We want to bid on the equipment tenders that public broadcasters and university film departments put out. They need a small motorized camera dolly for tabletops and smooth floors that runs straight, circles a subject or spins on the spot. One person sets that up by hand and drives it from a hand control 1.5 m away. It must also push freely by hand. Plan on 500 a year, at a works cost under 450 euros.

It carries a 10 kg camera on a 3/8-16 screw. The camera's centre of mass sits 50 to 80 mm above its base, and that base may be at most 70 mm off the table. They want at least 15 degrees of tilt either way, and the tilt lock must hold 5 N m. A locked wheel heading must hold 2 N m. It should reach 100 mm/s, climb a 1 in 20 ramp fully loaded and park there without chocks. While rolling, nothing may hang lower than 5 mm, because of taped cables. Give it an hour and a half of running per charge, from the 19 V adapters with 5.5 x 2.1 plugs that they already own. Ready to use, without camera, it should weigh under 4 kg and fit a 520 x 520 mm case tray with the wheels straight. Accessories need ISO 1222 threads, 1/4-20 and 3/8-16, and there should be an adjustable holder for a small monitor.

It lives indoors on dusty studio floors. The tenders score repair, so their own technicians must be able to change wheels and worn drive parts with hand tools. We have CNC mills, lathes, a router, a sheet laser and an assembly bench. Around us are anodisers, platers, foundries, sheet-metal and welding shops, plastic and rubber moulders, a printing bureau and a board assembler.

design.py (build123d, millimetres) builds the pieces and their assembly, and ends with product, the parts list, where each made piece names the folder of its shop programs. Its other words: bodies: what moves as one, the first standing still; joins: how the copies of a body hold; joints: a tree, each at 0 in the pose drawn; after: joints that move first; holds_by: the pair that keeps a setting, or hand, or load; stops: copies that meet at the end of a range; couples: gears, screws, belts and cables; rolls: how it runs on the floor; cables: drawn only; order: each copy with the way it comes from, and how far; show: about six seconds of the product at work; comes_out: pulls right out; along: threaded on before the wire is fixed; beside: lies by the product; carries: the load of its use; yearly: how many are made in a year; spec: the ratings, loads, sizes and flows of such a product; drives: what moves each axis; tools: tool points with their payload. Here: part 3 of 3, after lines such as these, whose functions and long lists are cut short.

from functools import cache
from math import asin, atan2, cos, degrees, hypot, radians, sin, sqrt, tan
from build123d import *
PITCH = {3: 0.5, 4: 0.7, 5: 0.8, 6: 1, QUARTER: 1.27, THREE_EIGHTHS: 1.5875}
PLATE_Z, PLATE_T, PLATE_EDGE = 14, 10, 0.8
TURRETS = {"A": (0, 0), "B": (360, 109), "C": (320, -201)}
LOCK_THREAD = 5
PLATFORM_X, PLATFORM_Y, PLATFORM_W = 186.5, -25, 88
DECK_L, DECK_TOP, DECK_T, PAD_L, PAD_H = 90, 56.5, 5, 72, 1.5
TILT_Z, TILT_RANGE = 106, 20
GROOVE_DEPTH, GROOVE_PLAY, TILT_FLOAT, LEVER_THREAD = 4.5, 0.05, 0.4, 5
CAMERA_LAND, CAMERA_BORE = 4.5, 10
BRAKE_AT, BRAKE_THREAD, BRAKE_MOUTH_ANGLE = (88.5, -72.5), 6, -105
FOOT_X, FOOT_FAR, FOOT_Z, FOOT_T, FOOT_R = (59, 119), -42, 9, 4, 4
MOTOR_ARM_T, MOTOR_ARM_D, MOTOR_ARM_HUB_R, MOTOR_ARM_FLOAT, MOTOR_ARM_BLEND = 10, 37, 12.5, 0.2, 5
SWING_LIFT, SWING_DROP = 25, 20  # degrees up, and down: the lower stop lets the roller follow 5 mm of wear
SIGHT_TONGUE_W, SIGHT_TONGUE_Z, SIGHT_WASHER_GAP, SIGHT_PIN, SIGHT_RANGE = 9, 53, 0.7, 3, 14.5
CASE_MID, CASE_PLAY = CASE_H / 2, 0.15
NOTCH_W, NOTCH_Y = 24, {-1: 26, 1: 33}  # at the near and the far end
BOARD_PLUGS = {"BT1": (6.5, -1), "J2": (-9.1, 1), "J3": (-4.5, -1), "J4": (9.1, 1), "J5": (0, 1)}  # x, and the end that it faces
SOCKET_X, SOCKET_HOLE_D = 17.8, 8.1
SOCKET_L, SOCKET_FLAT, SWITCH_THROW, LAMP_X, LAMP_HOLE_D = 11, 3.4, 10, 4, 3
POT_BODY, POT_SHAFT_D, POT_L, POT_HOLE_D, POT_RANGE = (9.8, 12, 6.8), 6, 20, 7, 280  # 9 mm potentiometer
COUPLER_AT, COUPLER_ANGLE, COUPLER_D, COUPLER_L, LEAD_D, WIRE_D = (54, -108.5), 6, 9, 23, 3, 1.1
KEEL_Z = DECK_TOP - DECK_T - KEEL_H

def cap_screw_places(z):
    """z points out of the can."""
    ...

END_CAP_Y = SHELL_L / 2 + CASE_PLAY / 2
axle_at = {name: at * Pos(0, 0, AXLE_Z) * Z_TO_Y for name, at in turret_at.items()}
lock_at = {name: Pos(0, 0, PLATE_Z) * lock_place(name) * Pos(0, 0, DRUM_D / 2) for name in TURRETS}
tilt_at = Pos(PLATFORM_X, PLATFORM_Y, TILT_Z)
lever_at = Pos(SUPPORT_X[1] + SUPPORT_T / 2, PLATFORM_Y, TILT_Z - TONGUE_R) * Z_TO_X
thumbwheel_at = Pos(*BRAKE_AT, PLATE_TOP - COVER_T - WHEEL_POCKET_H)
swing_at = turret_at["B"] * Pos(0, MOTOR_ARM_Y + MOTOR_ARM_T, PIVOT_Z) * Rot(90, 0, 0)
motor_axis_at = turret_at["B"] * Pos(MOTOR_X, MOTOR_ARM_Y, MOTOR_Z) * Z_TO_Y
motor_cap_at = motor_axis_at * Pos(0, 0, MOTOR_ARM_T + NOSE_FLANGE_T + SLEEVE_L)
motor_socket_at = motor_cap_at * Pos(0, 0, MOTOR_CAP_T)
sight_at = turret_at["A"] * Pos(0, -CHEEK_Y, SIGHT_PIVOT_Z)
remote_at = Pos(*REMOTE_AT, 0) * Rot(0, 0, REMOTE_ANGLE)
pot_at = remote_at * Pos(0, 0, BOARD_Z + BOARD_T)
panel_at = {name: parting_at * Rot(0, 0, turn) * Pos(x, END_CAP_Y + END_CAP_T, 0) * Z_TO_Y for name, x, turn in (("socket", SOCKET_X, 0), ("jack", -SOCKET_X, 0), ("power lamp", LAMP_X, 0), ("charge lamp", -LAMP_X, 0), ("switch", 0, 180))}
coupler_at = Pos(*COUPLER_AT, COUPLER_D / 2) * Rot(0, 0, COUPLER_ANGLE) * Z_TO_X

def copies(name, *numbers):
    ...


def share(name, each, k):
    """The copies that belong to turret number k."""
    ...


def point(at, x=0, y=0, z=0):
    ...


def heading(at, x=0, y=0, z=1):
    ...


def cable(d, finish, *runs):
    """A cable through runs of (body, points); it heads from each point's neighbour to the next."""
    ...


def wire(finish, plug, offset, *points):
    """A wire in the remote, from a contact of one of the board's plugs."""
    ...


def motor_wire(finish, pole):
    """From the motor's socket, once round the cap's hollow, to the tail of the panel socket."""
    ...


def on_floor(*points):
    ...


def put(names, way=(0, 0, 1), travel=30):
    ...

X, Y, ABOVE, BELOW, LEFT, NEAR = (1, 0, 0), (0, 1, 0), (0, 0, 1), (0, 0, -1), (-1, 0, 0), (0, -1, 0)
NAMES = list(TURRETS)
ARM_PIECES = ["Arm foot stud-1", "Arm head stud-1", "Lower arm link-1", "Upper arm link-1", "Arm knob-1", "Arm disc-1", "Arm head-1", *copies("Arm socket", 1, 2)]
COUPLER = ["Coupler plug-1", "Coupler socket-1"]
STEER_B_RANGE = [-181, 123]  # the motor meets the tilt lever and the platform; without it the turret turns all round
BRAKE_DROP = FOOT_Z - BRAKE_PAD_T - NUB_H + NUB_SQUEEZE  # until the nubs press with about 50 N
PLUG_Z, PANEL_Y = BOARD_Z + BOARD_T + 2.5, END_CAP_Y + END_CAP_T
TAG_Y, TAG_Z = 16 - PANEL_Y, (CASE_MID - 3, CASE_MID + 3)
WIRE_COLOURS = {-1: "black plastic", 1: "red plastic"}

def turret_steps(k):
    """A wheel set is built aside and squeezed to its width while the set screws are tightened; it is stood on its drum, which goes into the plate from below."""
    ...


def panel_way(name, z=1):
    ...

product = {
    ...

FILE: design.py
    # The brake stud, the pivot screw, the gearmotor's screws and the set screws of axles and roller are set with thread-locker
    "joins": [
        *[[f"Bearing outer ring-{n}", f"Wheel hub-{(n + 1) // 2}", "press"] for n in range(1, 7)],
        *[[f"Cheek dowel-{n}", f"Cheek-{n}", "press"] for n in range(1, 7)],
        *[[f"Lock tip-{n}", f"Thumbscrew-{n}", "press"] for n in (1, 2, 3)],  # in use the drum keeps the tip in its seat
        *[[f"Support dowel-{n}", f"Support-{(n + 1) // 2}", "press"] for n in (1, 2, 3, 4)],
        *[[f"{pin}-{n}", holder, "press"] for pin, holder in (("Deck dowel", "Deck-1"), ("Guide pin", "Brake foot-1"), ("Sight peg", "Sight post-1"), ("Sight pillar", "Sight head-1"), ("Sight pillar", "Sight bar-1")) for n in (1, 2)],
        ["Brake stud-1", "Brake foot-1", "glue"], ["Brake pad-1", "Brake foot-1", "glue"],
        ["Nose bearing outer ring-1", "Motor nose-1", "press"], ["Roller tyre-1", "Roller-1", "glue"],
        ["Sight pin-1", "Sight head-1", "press"], ["Stop pin-1", "Motor arm-1", "press"],
        ["Sight magnet-1", "Sight post-1", "glue"], ["Sight magnet-1", "Axle screw-1", "magnet"],
        ["Arm foot stud-1", "Arm socket-1", "clamp"], ["Arm head stud-1", "Arm socket-2", "clamp"],
        ["Battery-1", "Case bottom-1", "glue"], ["Potentiometer-1", "Board-1", "solder"],
        ["Direction switch-1", "Switch cap-1", "snap"], ["Power lamp-1", "Socket cap-1", "glue"], ["Charge lamp-1", "Socket cap-1", "glue"],
    ],
    "joints": [
        *[{"name": f"lock {n}", "type": "screw", "on": "frame", "moves": f"lock {n}", "at": point(lock_at[n]), "axis": heading(lock_at[n]), "pitch": PITCH[LOCK_THREAD], "range": [0, 360 * 14], "comes_out": True} for n in NAMES],
        *[{"name": f"steer {n}", "type": "hinge", "on": "frame", "moves": f"turret {n}", "at": [*TURRETS[n], PLATE_Z + PLATE_T / 2], "axis": ABOVE, "after": {f"lock {n}": 180},
           "holds_by": [f"Lock tip-{k + 1}", f"Drum-{k + 1}"], **({"range": STEER_B_RANGE} if n == "B" else {})} for k, n in enumerate(NAMES)],
        *[{"name": f"wheel {n}", "type": "hinge", "on": f"turret {n}", "moves": f"wheel {n}", "at": point(axle_at[n]), "axis": Y} for n in NAMES],
        {"name": "motor swing", "type": "hinge", "on": "turret B", "moves": "motor", "at": point(swing_at, z=MOTOR_ARM_T / 2), "axis": NEAR, "range": [-SWING_DROP, SWING_LIFT], "holds_by": ["Motor arm-1", "Motor post-1"]},  # only worn tyres let it down to its stop
        {"name": "roller", "type": "hinge", "on": "motor", "moves": "roller", "at": point(motor_axis_at), "axis": Y},
        {"name": "tilt", "type": "hinge", "on": "frame", "moves": "platform", "at": point(tilt_at), "axis": X, "range": [-TILT_RANGE, TILT_RANGE], "after": {"tilt lock": 45}, "holds_by": ["Lever washer-1", "Support-2"]},
        {"name": "tilt lock", "type": "screw", "on": "platform", "moves": "lever", "at": point(lever_at), "axis": X, "pitch": PITCH[LEVER_THREAD], "range": [0, 120]},  # one swing, up to the accessory arm; the handle ratchets, and the stud screws right out
        {"name": "camera screw", "type": "hinge", "on": "platform", "moves": "camera screw", "at": [PLATFORM_X, PLATFORM_Y, KEEL_Z + CAMERA_LAND], "axis": ABOVE},  # its head keeps it from rising, and its thread, which stands on the land's, from falling
        {"name": "thumbwheel", "type": "hinge", "on": "frame", "moves": "thumbwheel", "at": point(thumbwheel_at), "axis": ABOVE, "range": [-360, round(360 * BRAKE_DROP)]},
        {"name": "brake foot", "type": "slide", "on": "frame", "moves": "foot", "at": [*BRAKE_AT, FOOT_Z], "axis": BELOW, "range": [FOOT_Z + FOOT_T - PLATE_Z, BRAKE_DROP], "comes_out": True},
        {"name": "sight tilt", "type": "hinge", "on": "turret A", "moves": "sight", "at": point(sight_at), "axis": X, "range": [-SIGHT_RANGE, SIGHT_RANGE], "holds_by": ["Wave washer-1", "Sight head-1"]},
        {"name": "speed knob", "type": "hinge", "on": "frame", "moves": "speed knob", "at": point(pot_at), "axis": BELOW, "range": [0, POT_RANGE], "holds_by": ["Potentiometer shaft-1", "Potentiometer-1"]},
        {"name": "direction", "type": "hinge", "on": "frame", "moves": "rocker key", "at": point(panel_at["switch"]), "axis": ABOVE, "range": [-SWITCH_THROW, SWITCH_THROW], "holds_by": ["Switch rocker-1", "Direction switch-1"]},
    ],
    "stops": [
        *[{"joint": "tilt", "at": side * TILT_RANGE, "between": ["Tilt lever-1", "Support-2"]} for side in (-1, 1)],
        *[{"joint": "sight tilt", "at": side * SIGHT_RANGE, "between": ["Sight head-1", "Sight post-1"]} for side in (-1, 1)],
        *[{"joint": "motor swing", "at": end, "between": ["Stop pin-1", "Motor post-1"]} for end in (-SWING_DROP, SWING_LIFT)],
        {"joint": "brake foot", "at": FOOT_Z + FOOT_T - PLATE_Z, "between": ["Brake foot-1", "Plate-1"]},
    ],
    "couples": [
        {"follows": "roller", "drive": "wheel B", "between": ["Roller tyre-1", "Wheel tyre-2"], "friction": True},  # the roller does the driving, and only while it is swung down
        {"follows": "brake foot", "drive": "thumbwheel", "ratio": PITCH[BRAKE_THREAD] / 360, "between": ["Brake stud-1", "Thumbwheel-1"]},
    ],
    "rolls": {"along": X, "wheels": [[f"wheel {n}", f"Wheel tyre-{k + 1}"] for k, n in enumerate(NAMES)], "driven_by": "wheel B"},  # with the turrets set at angles it runs on an arc
    "drives": [{"joint": "wheel B", "by": ["Gearmotor-1", "Gearmotor shaft-1"], "rated": 0.5, "peak": 0.65, "speed": 230}],
    "tools": [{"on": "Deck-1", "at": [PLATFORM_X, PLATFORM_Y, DECK_TOP + PAD_H], "payload_kg": 10}],
    "carries": [{"on": ["Deck-1"], "newtons": 100}],
    "beside": ["Case bottom-1", *COUPLER],
    # 11.1 V, 2 A: battery > its plug BT1 > fuse F1 > diode D1 > J3 > direction switch, whose middle position cuts everything > bridge U3 and regulator U1.
    # The suppressor D3 holds that rail under 20 V when the dolly is pushed with its roller down, and the motor generates.
    # 19 V, 0.25 A: any adapter of 17 to 24 V > charging jack > J2 > resistor R11 > diode D2 > charger U4, and the charge lamp on J5. A lower or reversed voltage does nothing.
    # R11 keeps that rail from overshooting when a live adapter is plugged in.
    # 12.55 V, 0.3 A: charger U4 > fuse F1 > battery. It reads the pack's thermistor on BT1, charges only from 0 to 40 C, and stops after 3 hours.
    # 5 V, 20 mA: regulator U1 > controller U2, speed potentiometer RV1, and the power lamp on J5.
    # Motor, limited to 0.5 A, which it bears stalled: bridge U3 > J4 > motor socket > lead and coupler > motor socket > the motor's own socket. It has no brake, encoder or sensor.
    # The wires in the remote and in the motor's can end in keyed JST PH plugs, whose housings aren't drawn
    "cables": [
        cable(LEAD_D, "black rubber",
              ("frame", [point(panel_at["socket"], z=z) for z in (31.5, 38)]),
              ("frame", [(182, -178, 8), (168, -166, 5.5), (146, -176, 5)]),
              on_floor((118, -210), (108, -240), (101, -274), (70, -302), (24, -327), (-14, -336), (-46, -319), (-79, -264), (-129, -203), (-139, -167), (-104, -138), (-40, -118)),
              ("frame", [point(coupler_at, z=-COUPLER_L - run) for run in (12, 0)])),
        cable(LEAD_D, "black rubber",
              ("frame", [point(coupler_at, z=COUPLER_L + run) for run in (0, 8)]),
              on_floor((103, -98), (113, -109), (100, -120), (76, -119), (53, -126), (38, -147), (40, -172), (30, -191), (42, -211), (78, -226)),
              ("frame", [(108, -235, 5), (124, -222, 5)]),
              on_floor((133, -197), (152, -181)),
              ("frame", [(176, -161, 2), (195, -139, 5), (207, -118, 17), (218, -98, 26), (234, -84, 26.5), (256, -74, 25.5), (265, -52, 25.5), (281, -24, 25.5), (286, 0, 25.5), (284, 36, 25.5), (276, 72, 26), (273, 102, 16), (288, 140, 3)]),
              on_floor((335, 178), (368, 202), (405, 214)),
              ("motor", [(434, 210, 22), (444, 228, 46), point(motor_socket_at, x=32, z=16), point(motor_socket_at, x=20, z=16)])),
        *[wire(colour, "BT1", offset, *((BOARD_PLUGS["BT1"][0] + offset, -NOTCH_Y[-1] - run, z) for run, z in ((8, 13.5), (3, 6), (0, 6))))
          for colour, offset in (("red plastic", -2), ("black plastic", 0), ("white plastic", 2))],
        *[run for pole, colour in WIRE_COLOURS.items() for run in (
            wire(colour, "J2", -pole, (-10 - pole, 39, PLUG_Z - 0.5), (-SOCKET_X + 2, PANEL_Y - 13, CASE_MID + 1.5 * pole + 0.5)),
            wire(colour, "J4", pole, (10 + pole, 40, PLUG_Z), (SOCKET_X - 1, END_CAP_Y - 6, CASE_MID - 1.2 * pole)),
            *(wire(colour, "J5", side * (2 + pole), (side * (LAMP_X + 1.25 * pole), 44, CASE_MID + 1), (side * (LAMP_X + 1.25 * pole), END_CAP_Y - 5, CASE_MID)) for side in (-1, 1)),
            motor_wire(colour, pole))],
        *[wire(colour, "J3", offset, (x, TAG_Y, TAG_Z[row])) for colour, offset, x, row in (("red plastic", -3, -7, 1), ("yellow plastic", -1, -7, 0), ("black plastic", 1, 0, 0), ("red plastic", 3, 0, 1))],
        cable(WIRE_D, "red plastic", ("frame", [point(remote_at, x, TAG_Y - 1, TAG_Z[1] + rise) for x, rise in ((-7, 1.75), (0, 5.5), (7, 1.75))])),
    ],
    "order": [
        put("Plate-1"),
        *[step for k in range(3) for step in turret_steps(k)],
        put("Thumbwheel-1", travel=15), put("Brake washer-1", travel=10), put("Brake cover-1", travel=10), put(copies("Cover screw", 1, 2, 3), travel=12),
        {"group": "foot", "steps": [put("Brake foot-1"), put(copies("Guide pin", 1, 2), travel=8), put("Brake stud-1", BELOW, 22), put("Brake pad-1", BELOW, 8)]},
        put("@foot", BELOW, 20),
        {"group": "platform", "steps": [
            put("Deck-1"), put("Camera screw-1", BELOW, 22),
            *[step for k, way in enumerate((LEFT, X)) for step in (
                put(f"Deck dowel-{k + 1}", way, 8), put(f"Rocker-{k + 1}", way, 10), put(share("Rocker screw", 2, k), way, 25),
                {"group": f"support {k + 1}", "steps": [put(f"Support-{k + 1}"), put(share("Support dowel", 2, k), BELOW, 8)]},
                put(f"@support {k + 1}", way, 10))],
            put("Lever washer-1", X, 8), put("Tilt lever-1", X, 20)]},
        put("@platform", travel=20), put(copies("Support screw", 1, 2, 3, 4), BELOW, 20),
        {"group": "sight", "steps": [
            put("Sight post-1"), put(["Sight magnet-1", *copies("Sight peg", 1, 2)], BELOW, 10),
            {"group": "sight head", "steps": [put("Sight head-1"), put(copies("Sight pillar", 1, 2), travel=10), put("Sight bar-1", travel=8)]},
            put("@sight head", travel=20), put("Wave washer-1", NEAR, 12), put("Wave washer-2", NEAR, 12), put("Sight pin-1", LEFT, 35),
            put("Laser-1", NEAR, 50), put("Laser screw-1", X, 15)]},
        put("@sight", travel=12),
        put("Motor post-1"), put(copies("Post screw", 1, 2), travel=40),
        {"group": "motor", "steps": [
            put("Motor nose-1"), put(["Nose bearing outer ring-1", "Nose bearing inner ring-1"], Y, 22), put(["Gearmotor-1", "Gearmotor shaft-1"], Y, 32),
            {"group": "motor arm", "steps": [put("Motor arm-1"), put("Stop pin-1", NEAR, 10)]},
            put("@motor arm", NEAR, 22), put(copies("Gearmotor screw", 1, 2, 3, 4), NEAR, 25),
            {"group": "roller", "steps": [put("Roller-1"), put("Roller tyre-1", Y, 42)]},
            put("@roller", NEAR, 18), put("Roller screw-1", X, 8), put("Motor sleeve-1", Y, 85),
            {"group": "motor cap", "steps": [put("Motor cap-1"), put("Motor socket-2", NEAR, 20), put("Panel nut-2", Y, 10)]},
            put("@motor cap", Y, 12),  # once its lead is plugged into the motor
            *[put(f"Motor cap screw-{k + 1}", heading(motor_cap_at * at), 12) for k, at in enumerate(cap_screw_places(0))],
            put("Clamp knob-1", LEFT, 30)]},
        put("@motor", Y, 55), put("Pivot washer-1", Y, 8), put("Pivot screw-1", Y, 12), put("Motor plug-1", Y, 10),
        put(ARM_PIECES, travel=10),
        {"group": "remote", "steps": [
            put("Case bottom-1"), put("Battery-1", travel=20), put("Battery cover-1", travel=20), put(copies("Side grip", 1, 2), travel=20),
            {"group": "socket cap", "steps": [
                put("Socket cap-1"), put("Motor socket-1", panel_way("socket", -1), 18), put("Panel nut-1", panel_way("socket"), 10),
                put("Charging jack-1", panel_way("jack"), 16), put("Panel nut-3", panel_way("jack", -1), 14), put(["Power lamp-1", "Charge lamp-1"], panel_way("power lamp", -1), 8)]},
            put("@socket cap"),
            {"group": "switch cap", "steps": [put("Switch cap-1"), put(["Direction switch-1", "Switch rocker-1"], panel_way("switch"), 20)]},
            put("@switch cap"),
            {"group": "board", "steps": [put("Board-1"), put(["Potentiometer-1", "Potentiometer shaft-1"], travel=8)]},
            put("@board", travel=20), put("Case top-1"), put(copies("Case screw", 1, 2, 3, 4), BELOW, 25),
            put("Speed knob-1", travel=12), put("Knob screw-1", panel_way("socket"), 8), put("Remote plug-1", panel_way("socket"), 10)]},
        put("@remote"), put(COUPLER),
    ],
    "show": [
        {"move": {"direction": SWITCH_THROW, "speed knob": 240}, "seconds": 0.3},
        {"move": {"wheel B": 280}, "seconds": 1.4, "steady": True},
        {"move": {"direction": 0, "speed knob": 0, "lock A": 180, "lock B": 180, "lock C": 180, "tilt lock": 45}, "seconds": 0.4},
        {"move": {"steer A": 60, "steer B": -40, "steer C": 45, "tilt": 20, "sight tilt": 10, "motor swing": 15}, "seconds": 1},
        {"move": {"steer A": 0, "steer B": 0, "steer C": 0, "tilt": -12, "sight tilt": 0, "motor swing": 0}, "seconds": 1},
        {"move": {"lock A": 0, "lock B": 0, "lock C": 0, "tilt lock": 0, "direction": -SWITCH_THROW, "speed knob": 240}, "seconds": 0.4},
        {"move": {"wheel B": 0}, "seconds": 1.4, "steady": True},
        {"move": {"direction": 0, "speed knob": 0, "thumbwheel": round(360 * BRAKE_DROP)}, "seconds": 0.6},
    ],
    "spec": {
        "grams": 3600,
        "volts": 11.1, "watts": 3.5, "run_hours": 1.5,
        "loads": [{"joint": "steer A", "newton_metres": 2}, {"joint": "tilt", "newton_metres": 5}],
        "mates": [["Camera screw-1", "3/8-16"], ["Plate-1", "1/4-20"], ["Plate-1", "3/8-16"]],
    },
}
